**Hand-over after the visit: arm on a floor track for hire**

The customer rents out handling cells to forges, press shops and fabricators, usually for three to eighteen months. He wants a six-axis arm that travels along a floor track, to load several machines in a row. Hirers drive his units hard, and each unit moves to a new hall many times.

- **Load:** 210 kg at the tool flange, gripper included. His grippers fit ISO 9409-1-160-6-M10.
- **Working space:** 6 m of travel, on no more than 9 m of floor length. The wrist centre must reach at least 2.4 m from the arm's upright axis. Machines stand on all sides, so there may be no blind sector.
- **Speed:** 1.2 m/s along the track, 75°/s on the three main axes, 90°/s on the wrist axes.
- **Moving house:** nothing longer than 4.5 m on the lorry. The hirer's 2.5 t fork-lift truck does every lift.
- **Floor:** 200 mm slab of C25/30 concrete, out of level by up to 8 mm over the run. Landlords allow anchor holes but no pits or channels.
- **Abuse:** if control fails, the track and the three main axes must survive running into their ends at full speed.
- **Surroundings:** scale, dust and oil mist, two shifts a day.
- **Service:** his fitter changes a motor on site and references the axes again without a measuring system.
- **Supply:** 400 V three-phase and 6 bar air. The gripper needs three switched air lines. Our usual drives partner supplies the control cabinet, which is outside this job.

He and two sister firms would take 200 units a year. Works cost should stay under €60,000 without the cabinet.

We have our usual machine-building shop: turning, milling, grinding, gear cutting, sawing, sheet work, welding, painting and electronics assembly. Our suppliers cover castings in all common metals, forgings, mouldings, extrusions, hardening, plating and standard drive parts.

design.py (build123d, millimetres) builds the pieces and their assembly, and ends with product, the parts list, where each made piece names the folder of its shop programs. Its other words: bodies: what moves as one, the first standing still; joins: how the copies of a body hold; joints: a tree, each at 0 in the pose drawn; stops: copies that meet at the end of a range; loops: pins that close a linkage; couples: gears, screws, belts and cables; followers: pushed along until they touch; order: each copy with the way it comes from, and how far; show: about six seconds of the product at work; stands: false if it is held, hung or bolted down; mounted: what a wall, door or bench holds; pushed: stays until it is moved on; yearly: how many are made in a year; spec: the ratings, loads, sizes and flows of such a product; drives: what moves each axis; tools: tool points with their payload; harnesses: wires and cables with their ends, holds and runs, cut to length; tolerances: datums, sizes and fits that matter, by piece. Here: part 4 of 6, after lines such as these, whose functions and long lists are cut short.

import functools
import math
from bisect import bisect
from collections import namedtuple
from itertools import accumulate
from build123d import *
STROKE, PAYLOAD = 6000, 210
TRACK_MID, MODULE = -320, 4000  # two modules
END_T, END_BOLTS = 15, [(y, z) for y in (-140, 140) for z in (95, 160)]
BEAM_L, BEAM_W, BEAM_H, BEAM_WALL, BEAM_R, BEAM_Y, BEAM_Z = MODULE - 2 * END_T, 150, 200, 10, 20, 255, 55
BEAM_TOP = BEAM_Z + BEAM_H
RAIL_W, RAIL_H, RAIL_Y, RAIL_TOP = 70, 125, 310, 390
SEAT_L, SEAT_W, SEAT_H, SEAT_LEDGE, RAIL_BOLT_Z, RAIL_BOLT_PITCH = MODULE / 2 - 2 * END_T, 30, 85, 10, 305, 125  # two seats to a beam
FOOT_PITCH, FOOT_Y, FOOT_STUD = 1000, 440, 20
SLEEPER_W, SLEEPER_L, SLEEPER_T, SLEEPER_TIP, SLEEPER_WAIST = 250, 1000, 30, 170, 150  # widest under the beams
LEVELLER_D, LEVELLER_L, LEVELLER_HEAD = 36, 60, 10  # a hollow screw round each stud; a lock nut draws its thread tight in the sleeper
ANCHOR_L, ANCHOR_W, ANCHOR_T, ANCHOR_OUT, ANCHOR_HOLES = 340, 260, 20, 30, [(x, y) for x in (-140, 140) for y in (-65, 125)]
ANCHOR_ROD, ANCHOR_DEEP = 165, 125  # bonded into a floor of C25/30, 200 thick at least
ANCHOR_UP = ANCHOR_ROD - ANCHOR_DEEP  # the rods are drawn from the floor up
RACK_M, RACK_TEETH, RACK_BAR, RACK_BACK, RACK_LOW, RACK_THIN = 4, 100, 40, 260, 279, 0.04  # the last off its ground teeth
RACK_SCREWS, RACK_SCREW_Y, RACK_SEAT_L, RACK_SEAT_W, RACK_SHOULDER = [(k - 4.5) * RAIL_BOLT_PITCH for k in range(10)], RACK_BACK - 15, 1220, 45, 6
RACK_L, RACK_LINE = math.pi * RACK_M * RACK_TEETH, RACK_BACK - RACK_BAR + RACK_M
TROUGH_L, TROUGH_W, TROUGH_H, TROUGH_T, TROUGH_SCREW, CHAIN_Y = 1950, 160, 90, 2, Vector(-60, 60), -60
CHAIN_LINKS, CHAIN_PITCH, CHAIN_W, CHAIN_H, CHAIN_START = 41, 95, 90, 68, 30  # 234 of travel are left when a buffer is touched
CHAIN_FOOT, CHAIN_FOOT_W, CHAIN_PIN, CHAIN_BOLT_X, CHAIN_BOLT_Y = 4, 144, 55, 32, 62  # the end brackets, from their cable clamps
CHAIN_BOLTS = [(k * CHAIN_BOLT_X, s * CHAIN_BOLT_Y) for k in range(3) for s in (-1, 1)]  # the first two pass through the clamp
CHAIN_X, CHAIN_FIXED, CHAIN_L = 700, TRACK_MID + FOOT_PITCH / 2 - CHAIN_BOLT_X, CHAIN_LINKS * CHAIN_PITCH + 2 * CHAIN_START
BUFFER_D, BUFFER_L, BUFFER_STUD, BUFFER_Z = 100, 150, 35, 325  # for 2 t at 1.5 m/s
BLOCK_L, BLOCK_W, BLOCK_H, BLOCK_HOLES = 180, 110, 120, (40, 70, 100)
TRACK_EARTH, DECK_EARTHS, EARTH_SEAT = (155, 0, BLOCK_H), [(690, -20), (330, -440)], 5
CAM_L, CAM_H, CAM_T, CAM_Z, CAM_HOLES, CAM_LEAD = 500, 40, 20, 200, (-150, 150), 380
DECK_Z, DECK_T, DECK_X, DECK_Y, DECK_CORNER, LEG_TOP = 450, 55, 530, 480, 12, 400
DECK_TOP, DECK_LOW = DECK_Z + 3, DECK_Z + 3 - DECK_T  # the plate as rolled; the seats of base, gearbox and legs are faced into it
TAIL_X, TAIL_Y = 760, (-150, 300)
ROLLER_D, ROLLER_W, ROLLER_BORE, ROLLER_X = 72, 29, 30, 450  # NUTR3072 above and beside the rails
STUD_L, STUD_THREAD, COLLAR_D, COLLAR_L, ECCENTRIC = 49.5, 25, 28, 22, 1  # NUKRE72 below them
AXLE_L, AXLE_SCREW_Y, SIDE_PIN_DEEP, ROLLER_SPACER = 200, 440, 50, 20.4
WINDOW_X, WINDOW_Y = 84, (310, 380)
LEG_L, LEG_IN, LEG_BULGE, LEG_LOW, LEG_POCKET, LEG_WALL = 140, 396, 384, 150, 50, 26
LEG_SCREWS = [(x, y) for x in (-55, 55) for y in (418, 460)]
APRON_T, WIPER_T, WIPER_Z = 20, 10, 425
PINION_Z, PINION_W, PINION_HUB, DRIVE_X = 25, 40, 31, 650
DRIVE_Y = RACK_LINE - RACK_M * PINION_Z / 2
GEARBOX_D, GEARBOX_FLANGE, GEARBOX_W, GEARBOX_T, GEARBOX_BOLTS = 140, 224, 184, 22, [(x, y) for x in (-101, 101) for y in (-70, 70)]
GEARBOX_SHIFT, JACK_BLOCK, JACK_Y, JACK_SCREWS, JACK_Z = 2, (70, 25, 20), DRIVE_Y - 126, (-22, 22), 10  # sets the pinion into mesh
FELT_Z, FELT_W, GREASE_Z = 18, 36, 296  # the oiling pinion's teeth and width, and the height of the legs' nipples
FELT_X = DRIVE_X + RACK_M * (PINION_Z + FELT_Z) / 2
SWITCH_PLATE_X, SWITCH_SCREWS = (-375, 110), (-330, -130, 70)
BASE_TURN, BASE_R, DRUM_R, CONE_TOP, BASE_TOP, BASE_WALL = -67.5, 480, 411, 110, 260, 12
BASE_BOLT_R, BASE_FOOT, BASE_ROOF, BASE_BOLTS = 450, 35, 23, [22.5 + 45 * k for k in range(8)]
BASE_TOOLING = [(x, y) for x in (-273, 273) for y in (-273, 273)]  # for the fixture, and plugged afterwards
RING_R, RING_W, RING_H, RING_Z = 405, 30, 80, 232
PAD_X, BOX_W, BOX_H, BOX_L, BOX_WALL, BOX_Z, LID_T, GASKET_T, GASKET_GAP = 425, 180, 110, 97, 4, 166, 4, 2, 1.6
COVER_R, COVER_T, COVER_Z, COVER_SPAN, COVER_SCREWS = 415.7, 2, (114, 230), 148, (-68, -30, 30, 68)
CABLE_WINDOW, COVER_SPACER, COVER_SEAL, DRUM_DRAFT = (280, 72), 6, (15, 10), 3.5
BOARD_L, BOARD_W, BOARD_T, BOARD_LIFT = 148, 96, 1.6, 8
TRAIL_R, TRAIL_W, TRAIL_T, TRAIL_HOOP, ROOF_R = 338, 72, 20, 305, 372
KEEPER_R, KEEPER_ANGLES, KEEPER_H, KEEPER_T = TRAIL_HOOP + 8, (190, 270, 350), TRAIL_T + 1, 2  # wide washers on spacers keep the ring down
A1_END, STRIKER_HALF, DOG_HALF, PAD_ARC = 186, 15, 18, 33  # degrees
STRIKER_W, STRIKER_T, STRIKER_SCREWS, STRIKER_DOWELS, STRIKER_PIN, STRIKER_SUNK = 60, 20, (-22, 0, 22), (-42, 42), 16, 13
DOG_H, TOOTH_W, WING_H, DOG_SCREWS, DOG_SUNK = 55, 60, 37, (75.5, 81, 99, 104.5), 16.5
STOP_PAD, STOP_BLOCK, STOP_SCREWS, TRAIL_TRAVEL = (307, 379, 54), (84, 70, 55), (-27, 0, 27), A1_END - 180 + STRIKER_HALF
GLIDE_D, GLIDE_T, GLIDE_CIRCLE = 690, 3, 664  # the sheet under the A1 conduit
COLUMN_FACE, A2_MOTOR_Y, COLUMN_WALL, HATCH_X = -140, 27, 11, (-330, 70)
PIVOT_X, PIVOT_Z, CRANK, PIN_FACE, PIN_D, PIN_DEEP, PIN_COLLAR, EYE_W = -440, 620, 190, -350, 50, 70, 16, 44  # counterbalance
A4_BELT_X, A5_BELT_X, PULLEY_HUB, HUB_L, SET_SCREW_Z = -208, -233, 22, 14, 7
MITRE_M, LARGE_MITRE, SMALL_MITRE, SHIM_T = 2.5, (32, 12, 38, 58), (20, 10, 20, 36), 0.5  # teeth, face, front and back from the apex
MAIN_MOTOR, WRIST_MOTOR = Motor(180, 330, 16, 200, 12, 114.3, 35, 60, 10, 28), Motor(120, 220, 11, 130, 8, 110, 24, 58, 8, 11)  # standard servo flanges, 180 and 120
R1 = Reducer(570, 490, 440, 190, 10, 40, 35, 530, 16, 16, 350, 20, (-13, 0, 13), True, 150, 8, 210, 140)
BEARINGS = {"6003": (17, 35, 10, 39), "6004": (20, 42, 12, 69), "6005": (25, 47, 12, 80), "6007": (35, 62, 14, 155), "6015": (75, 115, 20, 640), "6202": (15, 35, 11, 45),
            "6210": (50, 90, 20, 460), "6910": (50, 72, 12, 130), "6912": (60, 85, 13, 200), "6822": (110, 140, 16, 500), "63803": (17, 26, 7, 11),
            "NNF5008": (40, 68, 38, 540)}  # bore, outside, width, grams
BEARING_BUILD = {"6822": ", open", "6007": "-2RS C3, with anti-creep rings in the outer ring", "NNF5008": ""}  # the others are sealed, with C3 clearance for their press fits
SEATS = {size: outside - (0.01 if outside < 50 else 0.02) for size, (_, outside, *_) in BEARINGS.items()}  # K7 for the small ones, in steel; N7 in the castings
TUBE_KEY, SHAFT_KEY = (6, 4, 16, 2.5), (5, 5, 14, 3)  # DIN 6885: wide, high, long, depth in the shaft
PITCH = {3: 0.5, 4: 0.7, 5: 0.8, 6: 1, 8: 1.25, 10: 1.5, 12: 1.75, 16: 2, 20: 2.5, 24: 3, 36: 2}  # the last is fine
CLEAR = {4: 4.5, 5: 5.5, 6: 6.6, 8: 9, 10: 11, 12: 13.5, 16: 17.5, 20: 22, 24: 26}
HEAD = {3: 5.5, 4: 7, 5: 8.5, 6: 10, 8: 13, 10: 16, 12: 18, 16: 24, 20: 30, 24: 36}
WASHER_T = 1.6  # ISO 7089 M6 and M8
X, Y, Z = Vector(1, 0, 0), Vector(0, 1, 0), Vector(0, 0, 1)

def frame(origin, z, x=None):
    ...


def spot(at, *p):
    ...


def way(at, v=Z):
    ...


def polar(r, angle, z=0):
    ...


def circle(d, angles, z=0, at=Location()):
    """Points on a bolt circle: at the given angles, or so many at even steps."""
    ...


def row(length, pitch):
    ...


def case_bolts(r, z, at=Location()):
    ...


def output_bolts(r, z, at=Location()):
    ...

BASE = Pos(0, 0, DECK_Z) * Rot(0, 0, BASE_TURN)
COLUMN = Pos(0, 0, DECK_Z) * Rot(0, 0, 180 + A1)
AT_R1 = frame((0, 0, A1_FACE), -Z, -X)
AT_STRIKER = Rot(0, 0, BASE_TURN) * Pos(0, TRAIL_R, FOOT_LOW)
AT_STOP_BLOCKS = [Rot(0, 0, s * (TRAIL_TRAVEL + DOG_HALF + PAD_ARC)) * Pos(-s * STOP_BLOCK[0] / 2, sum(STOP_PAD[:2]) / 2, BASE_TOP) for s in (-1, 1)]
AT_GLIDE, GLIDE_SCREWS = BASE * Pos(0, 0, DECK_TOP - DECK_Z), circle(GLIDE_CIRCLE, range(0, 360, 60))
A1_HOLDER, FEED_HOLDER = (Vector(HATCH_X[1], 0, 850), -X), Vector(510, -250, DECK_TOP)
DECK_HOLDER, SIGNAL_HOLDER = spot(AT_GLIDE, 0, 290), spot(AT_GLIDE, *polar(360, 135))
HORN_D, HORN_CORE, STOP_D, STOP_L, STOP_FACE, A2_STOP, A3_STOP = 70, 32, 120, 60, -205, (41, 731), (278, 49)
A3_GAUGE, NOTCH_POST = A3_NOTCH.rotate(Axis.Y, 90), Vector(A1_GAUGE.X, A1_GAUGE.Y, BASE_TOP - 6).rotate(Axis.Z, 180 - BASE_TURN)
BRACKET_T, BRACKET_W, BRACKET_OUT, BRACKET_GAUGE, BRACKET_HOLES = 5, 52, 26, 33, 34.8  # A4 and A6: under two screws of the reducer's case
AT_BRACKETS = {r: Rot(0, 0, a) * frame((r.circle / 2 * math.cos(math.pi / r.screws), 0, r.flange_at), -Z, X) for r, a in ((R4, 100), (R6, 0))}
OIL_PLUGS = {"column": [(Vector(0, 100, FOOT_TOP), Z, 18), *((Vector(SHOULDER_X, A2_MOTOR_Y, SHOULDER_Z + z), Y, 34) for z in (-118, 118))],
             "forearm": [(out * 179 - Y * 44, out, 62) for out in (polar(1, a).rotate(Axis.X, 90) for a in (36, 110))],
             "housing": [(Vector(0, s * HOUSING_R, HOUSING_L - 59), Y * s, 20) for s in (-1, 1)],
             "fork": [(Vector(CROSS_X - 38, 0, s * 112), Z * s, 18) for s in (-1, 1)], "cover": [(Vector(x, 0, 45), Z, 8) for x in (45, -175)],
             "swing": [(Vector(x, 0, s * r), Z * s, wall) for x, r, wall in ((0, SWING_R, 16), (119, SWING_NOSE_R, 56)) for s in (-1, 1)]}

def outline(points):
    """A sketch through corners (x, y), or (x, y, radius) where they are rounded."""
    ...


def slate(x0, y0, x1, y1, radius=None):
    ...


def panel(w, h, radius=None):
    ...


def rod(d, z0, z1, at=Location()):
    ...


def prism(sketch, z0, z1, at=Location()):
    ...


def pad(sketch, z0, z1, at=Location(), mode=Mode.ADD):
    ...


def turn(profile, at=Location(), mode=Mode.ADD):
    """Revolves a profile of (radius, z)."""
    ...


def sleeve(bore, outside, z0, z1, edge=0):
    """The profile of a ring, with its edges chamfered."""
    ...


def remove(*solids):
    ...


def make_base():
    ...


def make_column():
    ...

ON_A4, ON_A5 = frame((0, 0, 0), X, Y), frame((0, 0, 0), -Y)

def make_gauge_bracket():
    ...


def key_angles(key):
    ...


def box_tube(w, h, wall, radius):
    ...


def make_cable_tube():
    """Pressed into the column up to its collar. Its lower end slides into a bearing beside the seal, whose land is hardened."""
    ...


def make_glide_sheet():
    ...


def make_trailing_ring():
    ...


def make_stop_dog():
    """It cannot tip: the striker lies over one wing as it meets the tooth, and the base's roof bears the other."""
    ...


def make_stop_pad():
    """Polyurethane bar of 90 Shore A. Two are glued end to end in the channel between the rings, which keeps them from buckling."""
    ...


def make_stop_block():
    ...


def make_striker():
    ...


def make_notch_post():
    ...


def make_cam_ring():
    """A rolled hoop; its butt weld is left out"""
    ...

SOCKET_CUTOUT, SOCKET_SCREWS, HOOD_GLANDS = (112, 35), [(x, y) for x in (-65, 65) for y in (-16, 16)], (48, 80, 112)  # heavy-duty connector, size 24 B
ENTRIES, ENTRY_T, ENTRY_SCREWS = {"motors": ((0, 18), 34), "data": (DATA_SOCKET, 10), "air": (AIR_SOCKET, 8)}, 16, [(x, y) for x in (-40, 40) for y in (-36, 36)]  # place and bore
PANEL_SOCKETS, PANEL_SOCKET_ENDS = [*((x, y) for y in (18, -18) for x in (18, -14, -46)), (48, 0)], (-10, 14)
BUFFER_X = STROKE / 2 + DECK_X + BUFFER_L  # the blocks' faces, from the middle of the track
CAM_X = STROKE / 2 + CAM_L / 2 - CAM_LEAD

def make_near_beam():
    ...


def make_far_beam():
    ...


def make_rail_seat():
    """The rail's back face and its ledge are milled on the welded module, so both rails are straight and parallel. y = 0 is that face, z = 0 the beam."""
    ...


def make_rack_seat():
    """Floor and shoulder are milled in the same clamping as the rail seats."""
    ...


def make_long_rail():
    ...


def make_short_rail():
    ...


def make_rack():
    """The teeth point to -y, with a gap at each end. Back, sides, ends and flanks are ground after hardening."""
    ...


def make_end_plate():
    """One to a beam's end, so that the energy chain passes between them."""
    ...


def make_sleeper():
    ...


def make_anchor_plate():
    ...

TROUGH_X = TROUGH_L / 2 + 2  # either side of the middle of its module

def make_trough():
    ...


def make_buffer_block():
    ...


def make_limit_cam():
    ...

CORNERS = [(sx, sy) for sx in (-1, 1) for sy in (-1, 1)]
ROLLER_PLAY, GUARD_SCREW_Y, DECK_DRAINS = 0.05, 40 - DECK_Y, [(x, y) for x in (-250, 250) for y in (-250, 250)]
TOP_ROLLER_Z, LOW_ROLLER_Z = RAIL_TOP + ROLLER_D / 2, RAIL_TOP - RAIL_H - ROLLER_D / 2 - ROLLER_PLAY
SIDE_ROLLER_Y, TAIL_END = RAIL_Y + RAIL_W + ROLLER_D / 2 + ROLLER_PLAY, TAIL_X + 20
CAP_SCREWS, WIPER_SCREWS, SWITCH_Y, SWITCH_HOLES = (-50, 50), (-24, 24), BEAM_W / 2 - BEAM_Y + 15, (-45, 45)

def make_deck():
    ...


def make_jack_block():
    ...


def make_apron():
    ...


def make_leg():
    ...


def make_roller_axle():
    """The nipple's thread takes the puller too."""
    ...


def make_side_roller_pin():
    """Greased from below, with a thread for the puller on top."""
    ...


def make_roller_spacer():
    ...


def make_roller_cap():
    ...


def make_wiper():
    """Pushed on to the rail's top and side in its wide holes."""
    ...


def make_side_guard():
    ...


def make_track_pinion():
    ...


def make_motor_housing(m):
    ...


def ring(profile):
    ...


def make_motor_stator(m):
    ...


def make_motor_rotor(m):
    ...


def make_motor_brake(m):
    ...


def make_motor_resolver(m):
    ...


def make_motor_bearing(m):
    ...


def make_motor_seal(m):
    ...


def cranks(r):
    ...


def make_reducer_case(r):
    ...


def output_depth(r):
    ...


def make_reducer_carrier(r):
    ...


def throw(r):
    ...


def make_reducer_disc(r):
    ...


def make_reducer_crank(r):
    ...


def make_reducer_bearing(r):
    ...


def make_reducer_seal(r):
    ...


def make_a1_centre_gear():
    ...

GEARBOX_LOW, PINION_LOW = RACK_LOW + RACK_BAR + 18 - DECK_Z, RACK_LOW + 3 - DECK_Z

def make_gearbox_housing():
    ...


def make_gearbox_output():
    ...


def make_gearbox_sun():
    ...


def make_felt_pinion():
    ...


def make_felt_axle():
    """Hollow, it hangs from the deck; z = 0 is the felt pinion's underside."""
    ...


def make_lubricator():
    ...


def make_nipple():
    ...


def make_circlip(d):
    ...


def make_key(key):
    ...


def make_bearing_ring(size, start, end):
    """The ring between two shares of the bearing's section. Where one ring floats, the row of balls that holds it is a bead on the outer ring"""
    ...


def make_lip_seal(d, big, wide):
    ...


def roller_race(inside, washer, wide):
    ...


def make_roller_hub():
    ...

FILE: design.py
def make_roller_stud():
    end = ROLLER_W + 1.5
    with BuildPart() as p:
        turn(roller_race(0, 22, end))
        add([rod(24, -STUD_L, 0), rod(COLLAR_D - 0.04, -COLLAR_L, 0, Pos(ECCENTRIC, 0))])
        pad(hexagon(14), -STUD_L, 10 - STUD_L, mode=Mode.SUBTRACT)
    return p.part


def make_roller_ring(washer, a, b):
    r, gap = ROLLER_D / 2, washer + 0.5
    return ring([(gap, a), (r - 1, a), (r, a + 1), (r, b - 1), (r - 1, b), (gap, b), (gap, a + b - 3.6), (17.05, a + b - 3.6), (17.05, 3.6), (gap, 3.6)])


# The counterbalance lies along z from its rear pivot; the pins run along y
BARREL_END, ROD_L, VESSEL_X, AT_GAUGE = 430, 525, 108, frame((-80, -28, 384), -Y)


def eye(d):
    turn(sleeve(0, d, -EYE_W / 2, EYE_W / 2), ON_A5)
    remove(rod(SEATS["NNF5008"], -BEARINGS["NNF5008"][2] / 2, 50, ON_A5), rod(62, -50, 50, ON_A5))


def make_balancer_barrel():
    with BuildPart() as p:
        turn([(0, 40), (24, 40), (24, 62), (40, 70), (40, 340), (46, 340), (46, 410), (34, 410), (34, BARREL_END), (0, BARREL_END)])
        pad(panel(2 * VESSEL_X + 56, 56, 10), 355, 400)
        eye(124)
        remove(rod(60, 80, 395), rod(40.1, 395, BARREL_END), rod(8, -VESSEL_X, VESSEL_X, frame((0, 0, 388), X)), *(rod(d, 355, z, Pos(x, 0)) for x in (-VESSEL_X, VESSEL_X) for d, z in ((8, 388), (20, 375))))
        remove(rod(12, -26, 0, AT_GAUGE))
    return p.part


def make_balancer_rod():
    with BuildPart() as p:
        turn([(0, -ROD_L), (29.95, -ROD_L), (29.95, 40 - ROD_L), (20, 40 - ROD_L), (20, -70), (24, -70), (24, -38), (0, -38)])
        eye(100)
    return p.part


def make_accumulator():
    return ring([(4, 16), (10, 16), (10, 0), (16, 0), (16, -22), (56, -30, 42), (56, -168, 48), (10, -172), (10, -184), (0, -184), (0, -164), (49, -162, 42), (49, -37, 36), (4, -30)])


def make_gauge():
    return ring([(0, -12), (6, -12), (6, 0), (8, 0), (8, 14), (31, 14), (31, 42), (28, 42), (28, 40), (0, 40)])


def hexagon(flats):
    return outline([tuple(polar(flats / math.sqrt(3), 60 * k))[:2] for k in range(6)])


def make_holder(inside, height, stud):
    """A hose clamp along x on a stem with an M12 stud; its two halves are drawn as one"""
    with BuildPart() as p:
        turn(sleeve(inside, inside + 16, -14, 14, 2), frame((0, 0, height), X))
        pad(hexagon(19), 0, height - inside / 2 - 4)
        add(rod(12, -stud, 0))
    return p.part


def make_energy_chain():
    """In the x-y plane, from the fixed clamp at the origin round its bend to the carriage."""
    r = (DECK_LOW - BEAM_Z - TROUGH_T - CHAIN_H) / 2
    moving, half = CHAIN_X - CHAIN_FIXED, CHAIN_H / 2
    bend = (CHAIN_L - math.pi * r + moving) / 2

    def band(h):
        sides = [[Vector(CHAIN_START, -s), Vector(bend, -s), Vector(bend + r + s, r), Vector(bend, 2 * r + s), Vector(moving + CHAIN_START, 2 * r + s)] for s in (-h, h)]
        return Face(Wire([*(e for c in sides for e in (Edge.make_line(*c[:2]), Edge.make_three_point_arc(*c[1:4]), Edge.make_line(*c[3:]))),
                          *(Edge.make_line(sides[0][k], sides[1][k]) for k in (0, 4))]))

    links = [Pos(x, y) for start, y in ((0, 0), (moving, 2 * r)) for x in range(round(bend) - CHAIN_PITCH // 2, round(start) + CHAIN_PITCH, -CHAIN_PITCH)]
    links += [Pos(bend, r) * Rot(0, 0, 90 + a) * Pos(0, -r) for a in row(180, 45)]
    with BuildPart() as p:
        pad(band(half), -CHAIN_W / 2, CHAIN_W / 2)
        pad(band(half - 8), 10 - CHAIN_W / 2, CHAIN_W / 2 - 10, mode=Mode.SUBTRACT)
        remove(*(prism(panel(0.6 * CHAIN_PITCH, CHAIN_H + 10), 10 - CHAIN_W / 2, CHAIN_W / 2 - 10, at) for at in links))
        remove(*(rod(16.2, -CHAIN_W, CHAIN_W, Pos(x + CHAIN_PIN, y)) for x, y in ((0, 0), (moving, 2 * r))))
    return p.part


def make_chain_bracket():
    """Its two cheeks take the last link on pins."""
    side, start, end = CHAIN_W / 2 + 0.5, CHAIN_START - 4, CHAIN_PIN + 23
    with BuildPart() as p:
        pad(slate(-18, -CHAIN_FOOT_W / 2, end, CHAIN_FOOT_W / 2, 6), 0, CHAIN_FOOT)
        pad(slate(start, -side, end, side), 0, CHAIN_FOOT, mode=Mode.SUBTRACT)
        for s in (-1, 1):
            pad(panel(end - start, 5), 0, CHAIN_H - 12, Pos((start + end) / 2, s * (side + 2.5)))
            add(rod(16, side - 10, side, frame((CHAIN_PIN, 0, CHAIN_H / 2), Y * s)))
        remove(*(rod(CLEAR[8], 0, CHAIN_FOOT, Pos(*at)) for at in CHAIN_BOLTS))
    return p.part


def make_chain_clamp():
    """Its two halves and their rubber insert are drawn as one"""
    with BuildPart() as p:
        pad(panel(28, CHAIN_FOOT_W, 3), CHAIN_FOOT, CHAIN_H - CHAIN_FOOT)
        remove(rod(42, -20, 20, frame((0, 0, CHAIN_H / 2), X)), *(rod(CLEAR[8], 0, CHAIN_H, Pos(*at)) for at in CHAIN_BOLTS[:2]))
    return p.part


def make_levelling_screw():
    with BuildPart() as p:
        turn([(0, 0), (LEVELLER_D / 2 - 1, 0), (LEVELLER_D / 2, 1), (LEVELLER_D / 2, LEVELLER_L), (0, LEVELLER_L)])
        pad(hexagon(41), LEVELLER_L, LEVELLER_L + LEVELLER_HEAD)
        remove(rod(CLEAR[FOOT_STUD], 0, LEVELLER_L + LEVELLER_HEAD))
    return p.part


def make_stop_buffer(tip, root, depth):
    """A cap that is stretched over a horn of these diameters."""
    return ring([(0, 0), (tip / 2 - 0.5, 0), (root / 2 - 0.5, 2 - depth), (root / 2 + 1.5, -depth), (STOP_D / 2, -depth, 3), (STOP_D / 2, 5, 6), (0, 5)])


def make_gauge_cartridge(reach):
    """Its pin is drawn at rest; the gauge pushes it out by up to 8."""
    with BuildPart() as p:
        turn([(0, -reach), (1.5, 1.5 - reach), (1.5, 5 - reach), (3.2, 5 - reach), (3.2, -5), (4, -5), (4, 6), (7, 6), (7, 16, 2), (0, 16)])
        pad(hexagon(13), 0, 6)
    return p.part


def make_oil_plug():
    with BuildPart() as p:
        turn([(0, -12), (6, -12), (6, 0), (8.5, 0), (8.5, 3), (0, 3)])
        pad(hexagon(6), -4, 3, mode=Mode.SUBTRACT)
    return p.part


def make_blanking_plug():
    return ring([(0, -8), (3.6, -8), (4.7, -6), (4.7, 0), (0, 0)])


ELBOW_OUTLET, VALVE_INLET = (24, 0, 22), (0, 0, -20)


def make_drain_elbow():
    reach, _, high = ELBOW_OUTLET
    with BuildPart() as p:
        add([rod(12, -10, 0), rod(17, 0, high + 9), rod(15, 0, reach, frame((0, 0, high), X))])
        pad(hexagon(19), 0, 6)
        remove(rod(8, -10, high + 5), rod(7.5, 0, reach, frame((0, 0, high), X)))
    return p.part


def make_drain_valve():
    """Shut, and with its cap on."""
    with BuildPart() as p:
        turn([(4, VALVE_INLET[2]), (6.8, VALVE_INLET[2]), (6.8, -10), (8, -10), (8, 12), (10, 12), (10, 28, 2), (0, 28), (0, 10), (4, 10)])
        pad(hexagon(21), 0, 8)
    return p.part


def make_earth_stud():
    """M8 at both ends, with the nut that clamps the lug."""
    with BuildPart() as p:
        add(rod(8, -12, 15))
        pad(hexagon(17), 0, EARTH_SEAT)
        pad(hexagon(13), EARTH_SEAT + 2, EARTH_SEAT + 8.5)
    return p.part


def make_eye_bolt():
    with BuildPart() as p:
        turn([(0, -30), (12, -30), (12, 0), (25, 0), (25, 5), (14, 16), (0, 16)])
        with Locations(frame((0, 0, 45), Y)):
            Torus(35, 10)
    return p.part


def make_buffer(d, length, stud, taper):
    return ring([(0, -stud), (6, -stud), (6, 0), (d / 2, 0), (d / 2 - taper, length, d / 10), (0, length)])


def make_limit_switch():
    """It hangs from z = 0 and senses the cams without touching them."""
    with BuildPart() as p:
        pad(panel(110, 36, 4), -6, 0)
        pad(panel(60, 22, 4), CAM_Z + CAM_H / 2 + 3 - DECK_LOW, 0)
        remove(*(rod(CLEAR[6], -6, 0, Pos(x, 0)) for x in SWITCH_HOLES))
    return p.part


def make_socket(d):
    """A round bulkhead socket with its flange on z = 0."""
    return ring([(0, -22), (d / 2, -22), (d / 2, 0), (d / 2 + 5, 0), (d / 2 + 5, 4), (d / 2 + 2, 4), (d / 2 + 2, 22), (d / 2 - 1, 22), (d / 2 - 1, 21), (0, 21)])


def make_panel_socket():
    back, mouth = PANEL_SOCKET_ENDS
    with BuildPart() as p:
        turn([(0, back), (8, back), (8, 4), (7, 4), (7, mouth), (6, mouth), (6, mouth - 1), (0, mouth - 1)])
        pad(hexagon(20), 0, 4)
    return p.part


def make_cable_entry():
    """Its two halves, their gasket and the slit rubber inserts are drawn as one"""
    with BuildPart() as p:
        pad(panel(136, 86, 6), 0, ENTRY_T)
        remove(*(rod(d, 0, ENTRY_T, Pos(*at)) for at, d in (*ENTRIES.values(), *((at, CLEAR[5]) for at in ENTRY_SCREWS))))
    return p.part


def make_cover_seal():
    """Laid round the cable window. It is drawn half squeezed, with the drum's draft"""
    (w, h), wide, face = CABLE_WINDOW, COVER_SEAL[0], DRUM_R - 2
    with BuildPart() as p:
        turn([(face, CONE_TOP), (COVER_R, CONE_TOP), (COVER_R, BASE_TOP - 6), (face - DRUM_DRAFT, BASE_TOP - 6)], Rot(0, 0, 180))
        pad(box_tube(w + 2 * wide + 2, h + 2 * wide + 2, wide, 30), 0, BASE_R, frame((0, 0, sum(COVER_Z) / 2), X), Mode.INTERSECT)
    return p.part


def make_motor_socket():
    """The bulkhead housing with its modules, and the two levers that lock the hood."""
    with BuildPart() as p:
        pad(panel(140, 43, 4), 0, 4)
        pad(panel(120, 43, 5), 4, 28)
        pad(panel(SOCKET_CUTOUT[0] - 2, SOCKET_CUTOUT[1] - 1, 3), -22, 0)
        for s in (-1, 1):
            pad(panel(6, 20, 2), 12, 28, Pos(s * 62, 0))
        remove(*(rod(CLEAR[4], 0, 4, Pos(*at)) for at in SOCKET_SCREWS))
    return p.part


def make_motor_plug():
    with BuildPart() as p:
        pad(panel(120, 43, 5), 28, HOOD_GLANDS[-1] + 20)
        chamfer(p.edges().group_by(Axis.Z)[-1], 3)
        for z in HOOD_GLANDS:
            pad(hexagon(27), 60, 84, frame((0, 0, z), X))
    return p.part


def make_nut(d, flats, high):
    with BuildPart() as p:
        pad(hexagon(flats), 0, high)
        remove(rod(d, 0, high))
    return p.part


def make_standoff():
    with BuildPart() as p:
        pad(hexagon(5.5), 0, BOARD_LIFT)
        add(rod(3, -LID_T, 0))
        remove(rod(3, 1.5, BOARD_LIFT))
    return p.part


VALVE_PITCH = 36


def make_tool_box():
    with BuildPart() as p:
        pad(panel(92, 112, 8), 0, 64)
        chamfer(p.edges().group_by(Axis.Z)[-1], 3)
        remove(*(rod(d, z, 64, Pos(0, y)) for y in (-44, 44) for d, z in ((CLEAR[6], 0), (12, 10))))
    return p.part


def make_valve_block():
    with BuildPart() as p:
        pad(panel(132, 100, 3), 0, 20)
        for x in (-VALVE_PITCH, 0, VALVE_PITCH):
            pad(panel(30, 120, 3), 20, 58, Pos(x, 0))
            add([rod(14, 58, 70, Pos(x, y)) for y in (-40, 40)])
        remove(*(rod(CLEAR[6], 0, 20, Pos(x, 0)) for x in (-58, 58)))
    return p.part


def make_silencer():
    return ring([(0, 0), (7, 0), (7, 5), (9, 7), (9, 45, 3), (0, 45)])

def make_standard(name):
    """Screws, nuts, washers and pins, by their names."""
    kind, size = name.split()
    d, n = (*map(int, size.lstrip("M").split("x")), 0)[:2]
    flats = {6: 10, 8: 13, 10: 16, 12: 18, 16: 24, 20: 30, 24: 36, 36: 55}.get(d)
    if kind in ("ISO4032", "ISO4035"):
        return make_nut(d, flats, d / 2 if kind == "ISO4035" else {6: 5.2, 8: 6.8, 10: 8.4, 12: 10.8, 16: 14.8, 20: 18, 24: 21.5}[d])
    if kind == "ISO7089":
        return ring(sleeve(*{6: (6.4, 12, 0, WASHER_T), 8: (8.4, 16, 0, WASHER_T), 12: (13, 24, 0, 2.5), 16: (17, 30, 0, 3)}[d]))
    if kind == "ISO2338":
        return ring([(0, 0), (0.4 * d, 0), (d / 2, d / 10), (d / 2, n - d / 10), (0.4 * d, n), (0, n)])
    head = {"ISO4762": [(HEAD[d] / 2, 0), (HEAD[d] / 2, 0.9 * d), (0.44 * HEAD[d], d), (0, d)], "ISO7380": [(5.25, 0), (5.25, 0.5), (4.75, 1.3), (2.3, 3.3), (0, 3.3)]}.get(kind, [(0, 0)])
    with BuildPart() as p:
        turn([(0, -n), (d / 2 - 0.5, -n), (d / 2, 0.5 - n), (d / 2, 0), *head])
        if kind == "ISO4017":
            pad(hexagon(flats), 0, {6: 4, 10: 6.4}.get(d, 0.625 * d))
        elif kind != "ROD":
            pad(hexagon({"ISO4762": 0.8, "ISO7380": 0.66}.get(kind, 0.5) * d), head[-1][1] - (0.35 if kind == "ISO7380" else 0.55) * d, d, mode=Mode.SUBTRACT)
    return p.part


# ---- Bill of pieces, in the order of assembly
# Screws are 10.9, at the reducers 12.9, and go in with threadlocker. Faces and threads that close an oil room get flange sealant, which isn't drawn
PIECES, MAKERS, PLACES, BODIES, JOINS, ORDER, JOINTS, COUPLES = {}, {}, {}, {"track": []}, [], [], [], []
ORANGE, DARK, BLACK, STEEL = "#e2681a paint", "#34373a paint", "#17181a paint", "steel"
# The A356 castings are solution-treated and aged to T6 before they are machined
S235, S355, C45, ALLOY, IRON, A356, ALU = "mild steel S235", "structural steel S355", "steel C45", "alloy steel 42CrMo4", "ductile iron", "aluminium A356", "aluminium 6061-T6"
GEAR_STEEL = "case-hardening steel 16MnCr5"


def place(name, body, places):
    places = [places] if isinstance(places, Location) else list(places)
    names = [f"{name}-{len(PLACES.setdefault(name, [])) + k + 1}" for k in range(len(places))]
    PLACES[name] += places
    BODIES.setdefault(body, []).extend(names)
    return names


def made(maker, material, finish, body, places):
    folder = maker.__name__.removeprefix("make_")
    name = folder.replace("_", " ").capitalize()
    PIECES[name], MAKERS[name] = {"folder": folder, "material": material, "finish": finish}, maker
    return place(name, body, places)


def bought(name, what, maker, body, places, **more):
    PIECES[name], MAKERS[name] = {"bought": what, **more}, functools.partial(*maker) if isinstance(maker, tuple) else maker
    return place(name, body, places)


def standard(name, what, body, places, **more):
    return bought(name, what, (make_standard, what), body, places, **more)


def put(names, out=None, travel=100, path=None):
    return {"put": [names] if isinstance(names, str) else names, **({"path": path} if path else {"from": out, "travel": travel} if out else {})}


def step(*how, **more):
    ORDER.append(put(*how, **more))
    return how[0]


def one_by_one(names, out, travel):
    for name in names:
        step(name, out, travel)
    return names


def group(name, since):
    """The steps since that count are done aside, and then go in as one."""
    steps = ORDER[since:]
    ORDER[since:] = [*(s for s in steps if "group" in s), {"group": name, "steps": [s for s in steps if "put" in s]}]
    return "@" + name


def join(a, b, how="press"):
    JOINS.extend([p, q, how] for p in a for q in b)


def screws(name, what, body, at, points, out, sideways=0, above=5, **more):
    """Screws with their heads on the points, driven in against out; those under an overhang come so far from the side."""
    names, travel = standard(name, what, body, [at * frame(p, out) for p in points], **{"finish": "blackened steel", **more}), int(what.split("x")[-1]) + above
    if not sideways:
        return step(names, way(at, out), travel)
    for screw, p in zip(names, points):
        step(screw, path=[way(at, out) * travel, way(at, Vector(p.X, p.Y).normalized()) * sideways])


def thread(d, at, depth, male=False, pitch=None):
    return {"male": male, "d": d, "pitch": pitch or PITCH[d], "from": Vector(at), "to": Vector(at) + Z * depth}


def hinge(name, on, moves, at, axis=Z, **more):
    JOINTS.append({"name": name, "type": "hinge", "on": on, "moves": moves, "at": at.position, "axis": way(at, axis), **more})


def couple(follows, drive, ratio, follower, driver, **more):
    COUPLES.append({"follows": follows, "drive": drive, **({"ratio": ratio} if ratio else {}), "between": [follower[0], driver[0]], **more})


def bearing(size, inner_body, outer_body, at):
    """Gives its inner and its outer ring."""
    what = f"{'ball' if size.isdigit() else 'two-row roller'} bearing {size}{BEARING_BUILD.get(size, '-2RS C3')}"
    return [bought(f"Bearing {size} {part}", what, (make_bearing_ring, size, start, end), body, at, finish=STEEL, material="bearing steel 100Cr6",
                   grams=BEARINGS[size][3] * (end - start))[0] for part, body, start, end in (("inner ring", inner_body, 0, 0.32), ("outer ring", outer_body, 0.32, 1))]


def circlip(d, body, at, out, travel):
    step(bought(f"Circlip {d}", f"circlip DIN 471 {d}", (make_circlip, d), body, at, finish="blackened steel", material="spring steel", flexible=True), out, travel)


def shim(inside, outside, body, at, out, travel):
    step(bought(f"Shim ring {inside}", f"shim ring DIN 988 {inside}x{outside}x{SHIM_T}", (ring, sleeve(inside + 0.1, outside - 0.1, 0, SHIM_T)), body, at, finish=STEEL, material="steel DC01"), out, travel)


def seat_bearing(rings, shaft, housing):
    join(rings[:1], shaft)
    join(rings[1:2], housing)


def fit_key(key, d, z, body, at, shaft, along=None):
    """Where there is no room above its seat, a key comes along the shaft."""
    name = "Tube key" if key is TUBE_KEY else "Shaft key"
    for on in (at * Rot(0, 0, a) for a in key_angles(key)):
        names = bought(name, "parallel key DIN 6885 {}x{}x{}".format(*key), (make_key, key), body, on * frame((d / 2, 0, z), X, Z), finish=STEEL, material=C45, grams=2.5)
        join(names, shaft)
        step(names, way(on, X), 8, path=along and [way(on, X) * 4, along])


def motor(axis, m, body, at, shaft=None, shaft_at=None):
    """A servo motor on its flange; gives its copies, the rotor first. With shaft, the rotor turns as one with that body."""
    size, rating = ("Main", "5 kW, 26 N m, peak 70 N m") if m is MAIN_MOTOR else ("Wrist", "2.5 kW, 9 N m, peak 28 N m")
    parts = [("rotor", make_motor_rotor, STEEL, 0.25, [0]), ("housing", make_motor_housing, BLACK, 0.24, [0]), ("stator", make_motor_stator, "copper", 0.38, [0]),
             ("brake", make_motor_brake, "blackened steel", 0.1, [0]), ("resolver", make_motor_resolver, "brass", 0.01, [0]), ("bearing", make_motor_bearing, STEEL, 0.01, [0, 0.78]),
             ("seal", make_motor_seal, "black rubber", 0.0004, [0])]
    if not shaft:
        hinge(f"{axis} rotor", body, f"{axis} rotor", at)
    MOTORS[axis] = at, m, [name for part, maker, finish, share, heights in parts for name in bought(
        f"{size} motor {part}", f"servo motor 400 V {rating}, with resolver, 24 V brake and shaft seal", (maker, m), (shaft or f"{axis} rotor") if part == "rotor" else body,
        shaft_at if shaft and part == "rotor" else [at * Pos(0, 0, z * m.length) for z in heights], finish=finish, grams=round(1000 * m.kg * share))]
    return MOTORS[axis][2]


def motor_screws(axis, body, longer=0, **more):
    at, m, _ = MOTORS[axis]
    name, n = ("Main motor screw", 35) if m is MAIN_MOTOR else ("Spacer screw", 30 + longer) if longer else ("Wrist motor screw", 20)
    screws(name, f"ISO4762 M{m.screw}x{n}", body, at, circle(m.circle, 4, m.flange), Z, finish="zinc steel", **more)


def reducer_name(axis, r):
    return f"cycloidal reducer {axis}, {r.flange} flange, {r.ratio}:1"


def reducer(axis, r, case_body, case_at, out_body, out_at):
    """Case, carrier, cranks, discs, main bearings and seal; gives their copies, a crank first."""
    n = r.length
    parts = [("crank", make_reducer_crank, 0.025, out_body, [out_at * at for at in cranks(r)]), ("case", make_reducer_case, 0.35, case_body, case_at),
             ("carrier", make_reducer_carrier, 0.37, out_body, out_at),
             ("disc", make_reducer_disc, 0.06, out_body, [out_at * Pos(s * throw(r), 0, z * n) for s, z in ((1, 0.345), (-1, 0.505))]),
             ("bearing", make_reducer_bearing, 0.02, case_body, [case_at * Pos(0, 0, z * n) for z in (0.23, 0.66)]), ("seal", make_reducer_seal, 0.002, case_body, case_at)]
    names = [name for part, maker, share, body, places in parts for name in bought(
        f"{axis} reducer {part}", reducer_name(axis, r), (maker, r), body, places, grams=round(1000 * r.kg * share), finish={"seal": "black rubber", "case": "blackened steel"}.get(part, STEEL))]
    PIECES[f"{axis} reducer seal"]["material"] = "rubber FKM"
    if not r.through:
        PIECES[f"{axis} reducer carrier"]["threads"] = [thread(r.out_screw, at, output_depth(r)) for at in output_bolts(r, 0)]
    return names


def reducer_input(axis, r, maker, body, at, part="input"):
    return bought(f"{axis} reducer {part}", reducer_name(axis, r), maker, body, at, finish=STEEL, material=GEAR_STEEL)


def case_screws(axis, r, body, at, length):
    """Two of them hold the gauge bracket, where the axis has one."""
    points = case_bolts(r, r.flange_at)
    if r in AT_BRACKETS:
        points.sort(key=lambda p: (p - AT_BRACKETS[r].position).length)
        step(made(make_gauge_bracket, S235, "zinc steel", body, at * AT_BRACKETS[r]), -way(at), 40)
        screws(f"{axis} bracket screw", f"ISO4762 M{r.screw}x{length + BRACKET_T}", body, at, [points.pop(0) - Z * BRACKET_T for _ in range(2)], -Z)
    screws(f"{axis} case screw", f"ISO4762 M{r.screw}x{length}", body, at, points, -Z)


def gauge_cartridge(reach, body, at):
    step(bought(f"Gauge cartridge {reach}", f"capped gauge cartridge M8 with sprung pin, {reach} long", (make_gauge_cartridge, reach), body, at, finish="blackened steel", grams=10 + reach // 4,
                threads=[thread(8, (0, 0, 0), -5, True)]), way(at), reach + 5)


def output_screws(axis, r, body, at, length, grip=0):
    z, out = (0.8 * r.length, Z) if r.through else (-grip, -Z)
    screws(f"{axis} output screw", f"ISO4762 M{r.out_screw}x{length}", body, at, output_bolts(r, z), out)


def holder(kind, body, at, foot, out, along, **how):
    """Screws a hose holder in; gives its hold for the harness."""
    inside, height, stud = HOLDERS[kind]
    on = at * frame(foot, out, along)
    name = bought(kind, f"hose holder {inside} on a stem of {height}, M12", (make_holder, inside, height, stud), body, on, finish="black plastic", grams=120 + 2 * height,
                  threads=[thread(12, (0, 0, 0), -stud, True)])
    step(name, way(on), stud + 2, **how)
    return {"by": name[0], "at": spot(on, 0, 0, height), "along": way(on, X)}


def lip_seal(name, sizes, body, at, housing, out, travel):
    join(step(bought(name, "lip seal {}x{}x{} FKM".format(*sizes), (make_lip_seal, *sizes), body, at, finish="black rubber", material="rubber FKM", grams=sizes[0] // 2), out, travel), housing)


def oil_plugs(link, body, at):
    for foot, out, _ in OIL_PLUGS.get(link, []):
        step(bought("Oil plug", "magnetic screw plug M12 with sealing ring", make_oil_plug, body, at * frame(foot, out), finish="zinc steel", grams=10,
                    threads=[thread(12, (0, 0, 0), -12, True)]), way(at, out), 400 if link == "column" else 20)


def blanking_plugs(body, places, casting):
    for at in places:
        join(step(bought("Blanking plug", "rubber sealing plug for an 8 hole", make_blanking_plug, body, at, finish="black rubber", material="rubber NBR"), way(at), 20), casting)


def earth_stud(body, at, toward=-X):
    """Gives the end of its earth wire."""
    name = step(bought("Earth stud", "earthing stud M8 with nut", make_earth_stud, body, at, finish="brass", grams=25, threads=[thread(8, (0, 0, 0), -12, True)]), way(at), 20)
    return {"on": name[0], "by": "ring M8", "at": spot(at, 0, 0, EARTH_SEAT), "out": way(at, toward), "row": way(at)}


MOTORS, WORLD = {}, Location()
HOLDERS = {"Conduit holder": (52, 44, 12), "Bundle holder": (42, 60, 12), "Axis holder": (42, HATCH_X[1], 12), "Signal holder": (22, 160, 12),
           "Tool hose holder": (78, 52, 12)}  # bore, height, stud

# Track: feet, two welded modules, rails, racks and trough
MODULES, RACKS = ([TRACK_MID + x for x in row(count * length, length)] for count, length in ((2, MODULE), (6, RACK_L)))
FEET = [Pos(TRACK_MID + x, s * FOOT_Y) * Rot(0, 0, 90 - 90 * s) for x in row(2 * MODULE, FOOT_PITCH) for s in (-1, 1)]
anchors = step(made(make_anchor_plate, S235, DARK, "track", FEET))
PIECES["Anchor plate"]["threads"] = [thread(FOOT_STUD, (0, 0, 0), ANCHOR_T)]
ANCHORS = [at * Pos(x, y, ANCHOR_T) for at in FEET for x, y in ANCHOR_HOLES]
anchor_rods = step(bought("Anchor bolt", f"resin anchor M16x{ANCHOR_ROD}, rod 8.8 with mortar capsule, set {ANCHOR_DEEP} deep", (make_standard, f"ROD M16x{ANCHOR_UP}"), "track",
                          [at * Pos(0, 0, ANCHOR_UP - ANCHOR_T) for at in ANCHORS], finish="zinc steel", material=C45, threads=[thread(16, (0, 0, 0), -ANCHOR_UP, True)]), Z, ANCHOR_ROD)
step(standard("Anchor washer", "ISO7089 M16", "track", ANCHORS, finish="blackened steel"), Z, 25)
step(standard("Anchor nut", "ISO4032 M16", "track", [at * Pos(0, 0, 3) for at in ANCHORS], finish="zinc steel"), Z, 25)
step(standard("Levelling stud", f"ROD M{FOOT_STUD}x120", "track", [at * Pos(0, 0, 120) for at in FEET], finish="zinc steel"), Z, 30)
for k, x in enumerate(MODULES):
    since = len(ORDER)
    sleepers = step(made(make_sleeper, S355, DARK, "track", [Pos(x + u, 0, BEAM_Z - SLEEPER_T) for u in row(MODULE, FOOT_PITCH)]))
    beams = step(made(make_near_beam, S355, DARK, "track", Pos(x, -BEAM_Y, BEAM_Z + BEAM_H / 2))
                 + made(make_far_beam, S355, DARK, "track", Pos(x, BEAM_Y, BEAM_Z + BEAM_H / 2) * Rot(0, 0, 180 - 180 * k)), Z, 60)
    join(beams, sleepers, "weld")  # MAG fillets, as all welds here
    for beam, s in zip(beams, (-1, 1)):
        seats = [Pos(x + u, s * RAIL_Y, BEAM_TOP) * Rot(0, 0, 90 + 90 * s) for u in row(MODULE, MODULE / 2)]
        join(step(made(make_rail_seat, S355, DARK, "track", seats), Z, 60), [beam], "weld")
    join(step(made(make_rack_seat, S355, DARK, "track", [Pos(u, RACK_BACK, BEAM_TOP) for u in RACKS if abs(u - x) < MODULE / 2]), Z, 60), beams[1:], "weld")
    for s in (-1, 1):
        for beam, side in zip(beams, (-1, 1)):
            join(step(made(make_end_plate, S355, DARK, "track", frame((x + s * (BEAM_L + END_T) / 2 - side * END_T / 2, 0, 0), X * side)), X * s, 60), [beam], "weld")
    feet, size = [at for at in FEET if abs(at.position.X - x) < MODULE / 2], f"M{LEVELLER_D}x{PITCH[LEVELLER_D]}"
    step(standard("Levelling lock nut", f"ISO4035 {size}", "track", [at * Pos(0, 0, BEAM_Z) for at in feet], finish="zinc steel"), Z, 30)
    step(bought("Levelling screw", f"hollow levelling screw {size}, bore {CLEAR[FOOT_STUD]}", make_levelling_screw, "track",
                [at * Pos(0, 0, ANCHOR_T) for at in feet], finish="zinc steel", grams=380, threads=[thread(LEVELLER_D, (0, 0, 0), LEVELLER_L, True)]), Z, LEVELLER_L + 10)
    step(group(f"track module {k + 1}", since), Z, 300)
PIECES["Sleeper"]["threads"] = [thread(LEVELLER_D, (0, y, 0), SLEEPER_T) for y in (-FOOT_Y, FOOT_Y)]
step(standard("Foot nut", f"ISO4032 M{FOOT_STUD}", "track", [at * Pos(0, 0, ANCHOR_T + LEVELLER_L + LEVELLER_HEAD) for at in FEET], finish="blackened steel"), Z, 60)
screws("Module bolt", "ISO4017 M20x55", "track", WORLD, [(TRACK_MID - END_T, y, z) for y, z in END_BOLTS], -X)
step(standard("Module nut", "ISO4032 M20", "track", [frame((TRACK_MID + END_T, y, z), X) for y, z in END_BOLTS]), X, 40)
for maker, x in ((make_long_rail, 0), (make_short_rail, -0.75 * MODULE), (make_short_rail, 0.75 * MODULE)):
    step(made(maker, C45, "blackened steel", "track", [Pos(TRACK_MID + x, s * (RAIL_Y + RAIL_W / 2), RAIL_TOP - RAIL_H / 2) * Rot(0, 0, 90 + 90 * s) for s in (-1, 1)]), Z, 140)
for s in (-1, 1):
    screws("Rail bolt", "ISO4017 M16x90", "track", WORLD, [(TRACK_MID + x, s * (RAIL_Y + RAIL_W), RAIL_BOLT_Z) for x in row(2 * MODULE, RAIL_BOLT_PITCH)], Y * s, finish="zinc steel")
racks = one_by_one(made(make_rack, C45, "blackened steel", "track", [Pos(x, RACK_BACK - RACK_BAR / 2, RACK_LOW + RACK_BAR / 2) for x in RACKS]), -Y, 100)
screws("Rack screw", "ISO4762 M10x55", "track", WORLD, [(x + u, RACK_SCREW_Y, RACK_LOW + RACK_BAR) for x in RACKS for u in RACK_SCREWS], Z, finish="zinc steel")
step(made(make_trough, "galvanised steel DX51D", "zinc steel", "track", [Pos(MODULES[1] + s * TROUGH_X, CHAIN_Y, BEAM_Z) for s in (-1, 1)]), Z, 400)
screws("Sheet screw", "ISO7380 M6x12", "track", WORLD, [TROUGH_SCREW + (MODULES[1] + x, CHAIN_Y, BEAM_Z + TROUGH_T) for x in row(MODULE, FOOT_PITCH)], Z)


def chain_end(body, at, **how):
    """Four screws hold the chain's bracket, and two more the clamp that takes the pull off the cables; gives its hold for the harness."""
    screws("Chain screw", "ISO4762 M8x20", body, at, [(x, y, CHAIN_FOOT) for x, y in CHAIN_BOLTS[2:]], Z)
    clamp = step(bought("Chain holder", "two-bolt strain relief clamp, bore 42, with rubber insert and steel cover plate", make_chain_clamp, body, at, finish="black plastic", grams=330), way(at), 400, **how)
    screws("Chain clamp screw", "ISO4762 M8x80", body, at, [(x, y, CHAIN_H - CHAIN_FOOT) for x, y in CHAIN_BOLTS[:2]], Z)
    return {"by": clamp[0], "at": spot(at, 0, 0, CHAIN_H / 2), "along": X}


# The chain is fast to a sleeper and to the deck, and rolls between them; it is listed with the carriage
CHAIN_ENDS = [("track", Pos(CHAIN_FIXED, CHAIN_Y, BEAM_Z + TROUGH_T)), ("carriage", frame((CHAIN_X, CHAIN_Y, DECK_LOW), -Z))]
what = f"steel energy chain 70 x 52 inside, {CHAIN_LINKS} links of {CHAIN_PITCH}, self-supporting over 4 m, with end brackets"
step(bought("Energy chain", what, make_energy_chain, "carriage", CHAIN_ENDS[0][1] * frame((0, 0, CHAIN_H / 2), -Y), finish="blackened steel", material=S235, grams=29500)
     + [bought("Chain bracket", what, make_chain_bracket, body, at, finish="zinc steel", material=S235, grams=520)[0] for body, at in CHAIN_ENDS], Z, 400)
chain_fixed = chain_end(*CHAIN_ENDS[0])
CAMS = [frame((TRACK_MID + s * CAM_X, BEAM_W / 2 - BEAM_Y, CAM_Z), Y, -X) for s in (-1, 1)]
step(made(make_limit_cam, S235, "zinc steel", "track", CAMS), Y, 40)
screws("Cam screw", "ISO4762 M8x30", "track", WORLD, [spot(at, x, 0, CAM_T) for at in CAMS for x in CAM_HOLES], Y)


def roller(kind, what, hub, tyre, at, out, travel, **more):
    name = f"{kind.lower()} {len(PLACES.get(kind + ' hub', [])) + 1}"
    step(bought(f"{kind} hub", what, hub, "carriage", at, finish=STEEL, **more) + bought(f"{kind} ring", what, (make_roller_ring, *tyre), name, at, finish=STEEL, grams=640), out, travel)
    hinge(name, "carriage", name, at)


def yoke_roller(at, spacers):
    roller("Yoke roller", "track roller NUTR3072", make_roller_hub, (19, 0.5, ROLLER_W - 0.5), at, Z, 70, grams=60)
    step(made(make_roller_spacer, "free-cutting steel 11SMnPb30", STEEL, "carriage", [at * Pos(0, 0, z) for z in (ROLLER_W, -ROLLER_SPACER)[:spacers]]), Z, 70)


# Carriage: rolled on from the end of the track, before the buffers. Rack and rollers run open, behind the cell's fence
JOINTS.append({"name": "track", "type": "slide", "on": "track", "moves": "carriage", "at": [0, 0, DECK_Z], "axis": X, "range": [TRACK_MID - STROKE / 2, TRACK_MID + STROKE / 2]})
since = len(ORDER)
deck = step(made(make_deck, S355, ORANGE, "carriage", WORLD))
aprons = step(made(make_apron, S355, ORANGE, "carriage", [frame((s * (DECK_X - APRON_T / 2), 0, 0), X) for s in (-1, 1)]), -Z, 50)
join(aprons, deck, "weld")
for sx, sy in CORNERS:
    corner = Pos(sx * ROLLER_X, 0) * Rot(0, 0, 90 - 90 * sy)
    yoke_roller(corner * frame((0, (sum(WINDOW_Y) - ROLLER_W) / 2, TOP_ROLLER_Z), Y), 2)
    step(made(make_roller_axle, ALLOY, STEEL, "carriage", corner * frame((0, DECK_Y - AXLE_L, TOP_ROLLER_Z), Y)), Y * sy, AXLE_L + 5)
    screws("Axle screw", "ISO4026 M8x8", "carriage", corner, [(0, AXLE_SCREW_Y, TOP_ROLLER_Z + ROLLER_BORE / 2 + 8)], Z)
    begun = len(ORDER)
    leg = step(made(make_leg, S355, ORANGE, "carriage", corner))
    on = corner * Pos(0, SIDE_ROLLER_Y, LEG_TOP - LEG_POCKET)
    step(made(make_side_roller_pin, ALLOY, STEEL, "carriage", on * Pos(0, 0, -SIDE_PIN_DEEP)), Z, 105)
    yoke_roller(on, 1)
    on = corner * frame((-ECCENTRIC, LEG_BULGE, LOW_ROLLER_Z), -Y)  # turning its stud takes up the play under the rail
    roller("Stud roller", "eccentric track roller NUKRE72", make_roller_stud, (22, 0.75, ROLLER_W + 0.75), on, way(on), STUD_L + 2, grams=450,
           threads=[thread(24, (0, 0, -STUD_L), STUD_THREAD, True, 1.5)])
    step(bought("Roller nut", "self-locking nut M24x1.5", (make_nut, 24, 36, 21.5), "carriage", on * Pos(0, 0, -LEG_WALL - 21.5), finish="blackened steel", grams=110,
                threads=[thread(24, (0, 0, 0), 21.5, pitch=1.5)]), -way(on), 80)
    step(group(leg[0].lower(), begun), -Z, 60)
    screws("Leg screw", "ISO4762 M16x60", "carriage", corner, [(x, y, DECK_TOP - 17) for x, y in LEG_SCREWS], Z)  # the leg shifts on them to take up the play beside the rail
    step(made(make_roller_cap, ALU, ORANGE, "carriage", corner * Pos(0, sum(WINDOW_Y) / 2, DECK_TOP)), Z, 30)
    screws("Cap screw", "ISO4762 M6x20", "carriage", corner, [(x, sum(WINDOW_Y) / 2, DECK_TOP + 12) for x in CAP_SCREWS], Z)
    on = frame((sx * DECK_X, sy * (RAIL_Y + RAIL_W / 2), WIPER_Z), X * sx)
    step(made(make_wiper, "acetal (POM)", "black plastic", "carriage", frame(spot(on, 0, 0, WIPER_T / 2), X * sy)), X * sx, 30)
    step(standard("Washer", "ISO7089 M6", "carriage", [on * Pos(x, 0, WIPER_T) for x in WIPER_SCREWS]), X * sx, 10)
    screws("Cap screw", "ISO4762 M6x20", "carriage", on, [(x, 0, WIPER_T + WASHER_T) for x in WIPER_SCREWS], Z)
    step(bought("Grease nipple", "grease nipple M12", make_nipple, "carriage", [corner * frame((0, DECK_Y, z), Y) for z in (TOP_ROLLER_Z, GREASE_Z)], finish="zinc steel", grams=12,
                threads=[thread(12, (0, 0, 0), -7, True)]), Y * sy, 20)
# A lubricator feeds a felt pinion, which oils pinion and rack
PINION_TURN, what = 90 + math.degrees((DRIVE_X - TRACK_MID) / (RACK_M * PINION_Z / 2)), f"felt lubricating pinion, module {RACK_M}, {FELT_Z} teeth, on its axle M12"
AT_FELT = Pos(FELT_X, DRIVE_Y, DECK_Z + PINION_LOW + 2)
felt = step(bought("Felt pinion", what, make_felt_pinion, "felt pinion", AT_FELT * Rot(0, 0, 180 + (180 - PINION_TURN * PINION_Z) / FELT_Z), finish="#d9d2c0 plastic", material="felt", grams=50)
            + bought("Felt pinion axle", what, make_felt_axle, "carriage", AT_FELT, finish=STEEL, grams=210,
                     threads=[thread(12, (0, 0, DECK_LOW - AT_FELT.position.Z), 14, True)]), -Z, 20)
step(bought("Lubricator", "automatic lubricator 125 ml, M12", make_lubricator, "carriage", frame((TAIL_END, DRIVE_Y, WIPER_Z), X), finish="#8d9194 plastic", grams=220,
            threads=[thread(12, (0, 0, 0), -10, True)]), X, 20)
step(made(make_side_guard, "galvanised steel DX51D", "#8d9194 paint", "carriage", Pos(0, 0, DECK_LOW)), -Z, 30)
screws("Sheet screw", "ISO7380 M6x12", "carriage", WORLD, [(x, GUARD_SCREW_Y, DECK_LOW - TROUGH_T) for x in SWITCH_SCREWS], -Z)
step(bought("Limit switch", "inductive two-channel limit switch 24 V", make_limit_switch, "carriage", Pos(0, SWITCH_Y, DECK_LOW), finish="black plastic", grams=450), -Z, 30)
screws("Switch screw", "ISO4762 M6x16", "carriage", WORLD, [(x, SWITCH_Y, DECK_LOW - 6) for x in SWITCH_HOLES], -Z)
step(made(make_glide_sheet, "acetal (POM)", "black plastic", "carriage", AT_GLIDE), Z, 30)
screws("Sheet screw", "ISO7380 M6x12", "carriage", AT_GLIDE, [at + Z * GLIDE_T for at in GLIDE_SCREWS], Z)
deck_hold, signal_hold = holder("Bundle holder", "carriage", WORLD, DECK_HOLDER, Z, way(BASE, -X)), holder("Signal holder", "carriage", WORLD, SIGNAL_HOLDER, Z, way(BASE, polar(1, 66)))
step(group("carriage", since), -X, MODULE - TRACK_MID + TAIL_X + 100)
chain_moving = chain_end(*CHAIN_ENDS[1], path=[-Z * 100, X * 600, Y * 130, Z * 300])
feed_hold, deck_earths = holder("Bundle holder", "carriage", WORLD, FEED_HOLDER, Z, -Y), [earth_stud("carriage", Pos(*at, DECK_TOP)) for at in DECK_EARTHS]
since, on = len(ORDER), Pos(DRIVE_X, DRIVE_Y, DECK_Z)
meshed = on * Rot(0, 0, PINION_TURN)
what = "planetary gearbox 140, 10:1"
output = bought("Gearbox output", what, make_gearbox_output, "pinion", meshed, finish=STEEL, grams=4000)
sun = bought("Gearbox sun", what, make_gearbox_sun, "track rotor", on * Rot(0, 0, -90), finish=STEEL, grams=800)
step(output + sun + bought("Gearbox housing", what, make_gearbox_housing, "carriage", on, finish=BLACK, grams=11000,
                           threads=[thread(12, at, -GEARBOX_T) for at in circle(MAIN_MOTOR.circle, 4, GEARBOX_T)]))
pinion = step(made(make_track_pinion, ALLOY, STEEL, "pinion", meshed * Pos(0, 0, PINION_LOW)), -Z, 50)
join(pinion, output)
screws("Gear screw", "ISO4026 M8x10", "pinion", meshed, [(-30, 0, PINION_LOW + PINION_W + HUB_L - SET_SCREW_Z)], -X)
step(group("track gearbox", since), Z, 220)
screws("Gearbox screw", "ISO4762 M12x40", "carriage", on, [(x, y, GEARBOX_T) for x, y in GEARBOX_BOLTS], Z)
AT_JACK = Pos(DRIVE_X, JACK_Y, DECK_TOP)
step(made(make_jack_block, S235, "zinc steel", "carriage", AT_JACK), Z, 30)
screws("Jack block screw", "ISO4762 M8x30", "carriage", AT_JACK, [(x, 0, JACK_BLOCK[2]) for x in JACK_SCREWS], Z)
step(standard("Gearbox jack nut", "ISO4032 M10", "carriage", AT_JACK * frame((0, -JACK_BLOCK[1] / 2, JACK_Z), -Y)), -Y, 10)
screws("Gearbox jack screw", "ISO4017 M10x60", "carriage", on, [(0, -GEARBOX_W / 2 - 60, DECK_TOP - DECK_Z + JACK_Z)], -Y, above=-4)
hinge("pinion", "carriage", "pinion", on)
couple("pinion", "track", math.degrees(2 / (RACK_M * PINION_Z)), pinion, racks[3:])  # it runs on five of the six lengths, of which one is named
couple("track rotor", "pinion", 10, sun, output, unit=True)
hinge("felt pinion", "carriage", "felt pinion", AT_FELT)
couple("felt pinion", "pinion", -PINION_Z / FELT_Z, felt, pinion)

for s in (-1, 1):
    on = Pos(TRACK_MID + s * BUFFER_X, SEAT_W - RAIL_Y + BLOCK_W / 2, BEAM_TOP) * Rot(0, 0, 90 - 90 * s)
    step(made(make_buffer_block, S355, DARK, "track", on), Z, 150)
    screws("Block screw", "ISO4762 M16x130", "track", on, [(x, s * BLOCK_W / 2, RAIL_BOLT_Z - BEAM_TOP) for x in BLOCK_HOLES], Y * s)
    step(bought("Buffer", f"cellular polyurethane buffer {BUFFER_D} x {BUFFER_L}, M12", (make_buffer, BUFFER_D, BUFFER_L, BUFFER_STUD, 4), "track", on * frame((0, 0, BUFFER_Z - BEAM_TOP), -X), finish="black rubber", grams=900,
                threads=[thread(12, (0, 0, 0), -BUFFER_STUD, True)]), -X * s, 50)
track_earth = earth_stud("track", PLACES["Buffer block"][0] * Pos(TRACK_EARTH))

# A1: base, reducer and column are screwed together first, since the carrier's screws go in from below
since = len(ORDER)
base = step(made(make_base, IRON, ORANGE, "carriage", BASE))
centre_gear = reducer_input("A1", R1, make_a1_centre_gear, "A1 centre gear", COLUMN * AT_R1, "centre gear")
r1 = step(reducer("A1", R1, "carriage", BASE * AT_R1, "column", COLUMN * AT_R1) + centre_gear, Z, 200)
case_screws("A1", R1, "carriage", BASE * AT_R1, 60)
for s, at in zip((-1, 1), AT_STOP_BLOCKS):
    block = step(made(make_stop_block, S355, "zinc steel", "carriage", BASE * at), Z, 100)
    screws("Stop block screw", "ISO4762 M16x45", "carriage", BASE * at, [(x, 0, -BASE_ROOF) for x in STOP_SCREWS], -Z)
    pads = one_by_one(made(make_stop_pad, "TPU", "black rubber", "carriage",
                           [BASE * Pos(0, 0, BASE_TOP) * Rot(0, 0, s * (TRAIL_TRAVEL + DOG_HALF + share * PAD_ARC)) for share in (0.75, 0.25)]), Z, 100)
    join(pads[:1], block + pads[1:], "glue")
blanking_plugs("carriage", [BASE * Pos(x, y, BASE_TOP - 6) for x, y in BASE_TOOLING], base)
join(step(made(make_notch_post, C45, "blackened steel", "carriage", BASE * Pos(NOTCH_POST)), Z, 30), base)
step(made(make_trailing_ring, S355, "zinc steel", "A1 stop", BASE * Pos(0, 0, BASE_TOP)), Z, 130)
keepers = circle(2 * KEEPER_R, KEEPER_ANGLES, BASE_TOP + KEEPER_H)
for name, what, profile in (("Keeper spacer", f"spacer sleeve 8.4 x 14 x {KEEPER_H}", sleeve(8.4, 14, -KEEPER_H, 0)), ("Keeper washer", f"washer DIN 9021 8.4x24x{KEEPER_T}", sleeve(8.4, 24, 0, KEEPER_T))):
    step(bought(name, what, (ring, profile), "carriage", [BASE * Pos(at) for at in keepers], finish="zinc steel", material=S235), Z, 40)
screws("Keeper screw", "ISO4762 M8x35", "carriage", BASE, [at + Z * KEEPER_T for at in keepers], Z)
on = BASE * Pos(0, 0, BASE_TOP + TRAIL_T)
step(made(make_stop_dog, S355, "zinc steel", "A1 stop", on), Z, 100)
screws("Dog screw", "ISO4762 M16x40", "A1 stop", on, circle(2 * TRAIL_R, DOG_SCREWS, WING_H - DOG_SUNK), Z)
hinge("A1 stop", "carriage", "A1 stop", BASE * Pos(0, 0, BASE_TOP), range=[-TRAIL_TRAVEL, TRAIL_TRAVEL])
step(made(make_cam_ring, "aluminium 6061-T4", "#5a5d61 paint", "carriage", BASE * Pos(0, 0, RING_Z)), Z, 200)
for a in (45, 135, 225, 315):
    screws("Ring screw", "ISO4026 M10x30", "carriage", BASE, [polar(RING_R + RING_W - 0.2, a, RING_Z + 12)], polar(1, a))
begun = len(ORDER)
column = step(made(make_column, IRON, ORANGE, "column", COLUMN))
cable_tube = step(made(make_cable_tube, C45, STEEL, "column", COLUMN), -Z, 100)
join(cable_tube, column)
striker = step(made(make_striker, S355, "zinc steel", "column", COLUMN * AT_STRIKER), -Z, 40)
screws("Striker screw", "ISO4762 M12x20", "column", COLUMN * AT_STRIKER, [(x, 0, STRIKER_SUNK - STRIKER_T) for x in STRIKER_SCREWS], -Z)
join(step(standard("Striker pin", f"ISO2338 {STRIKER_PIN}x35", "column", [COLUMN * AT_STRIKER * Pos(x, 0, -STRIKER_T) for x in STRIKER_DOWELS]), -Z, 40), column + striker)
step(group("column", begun), Z, 300)
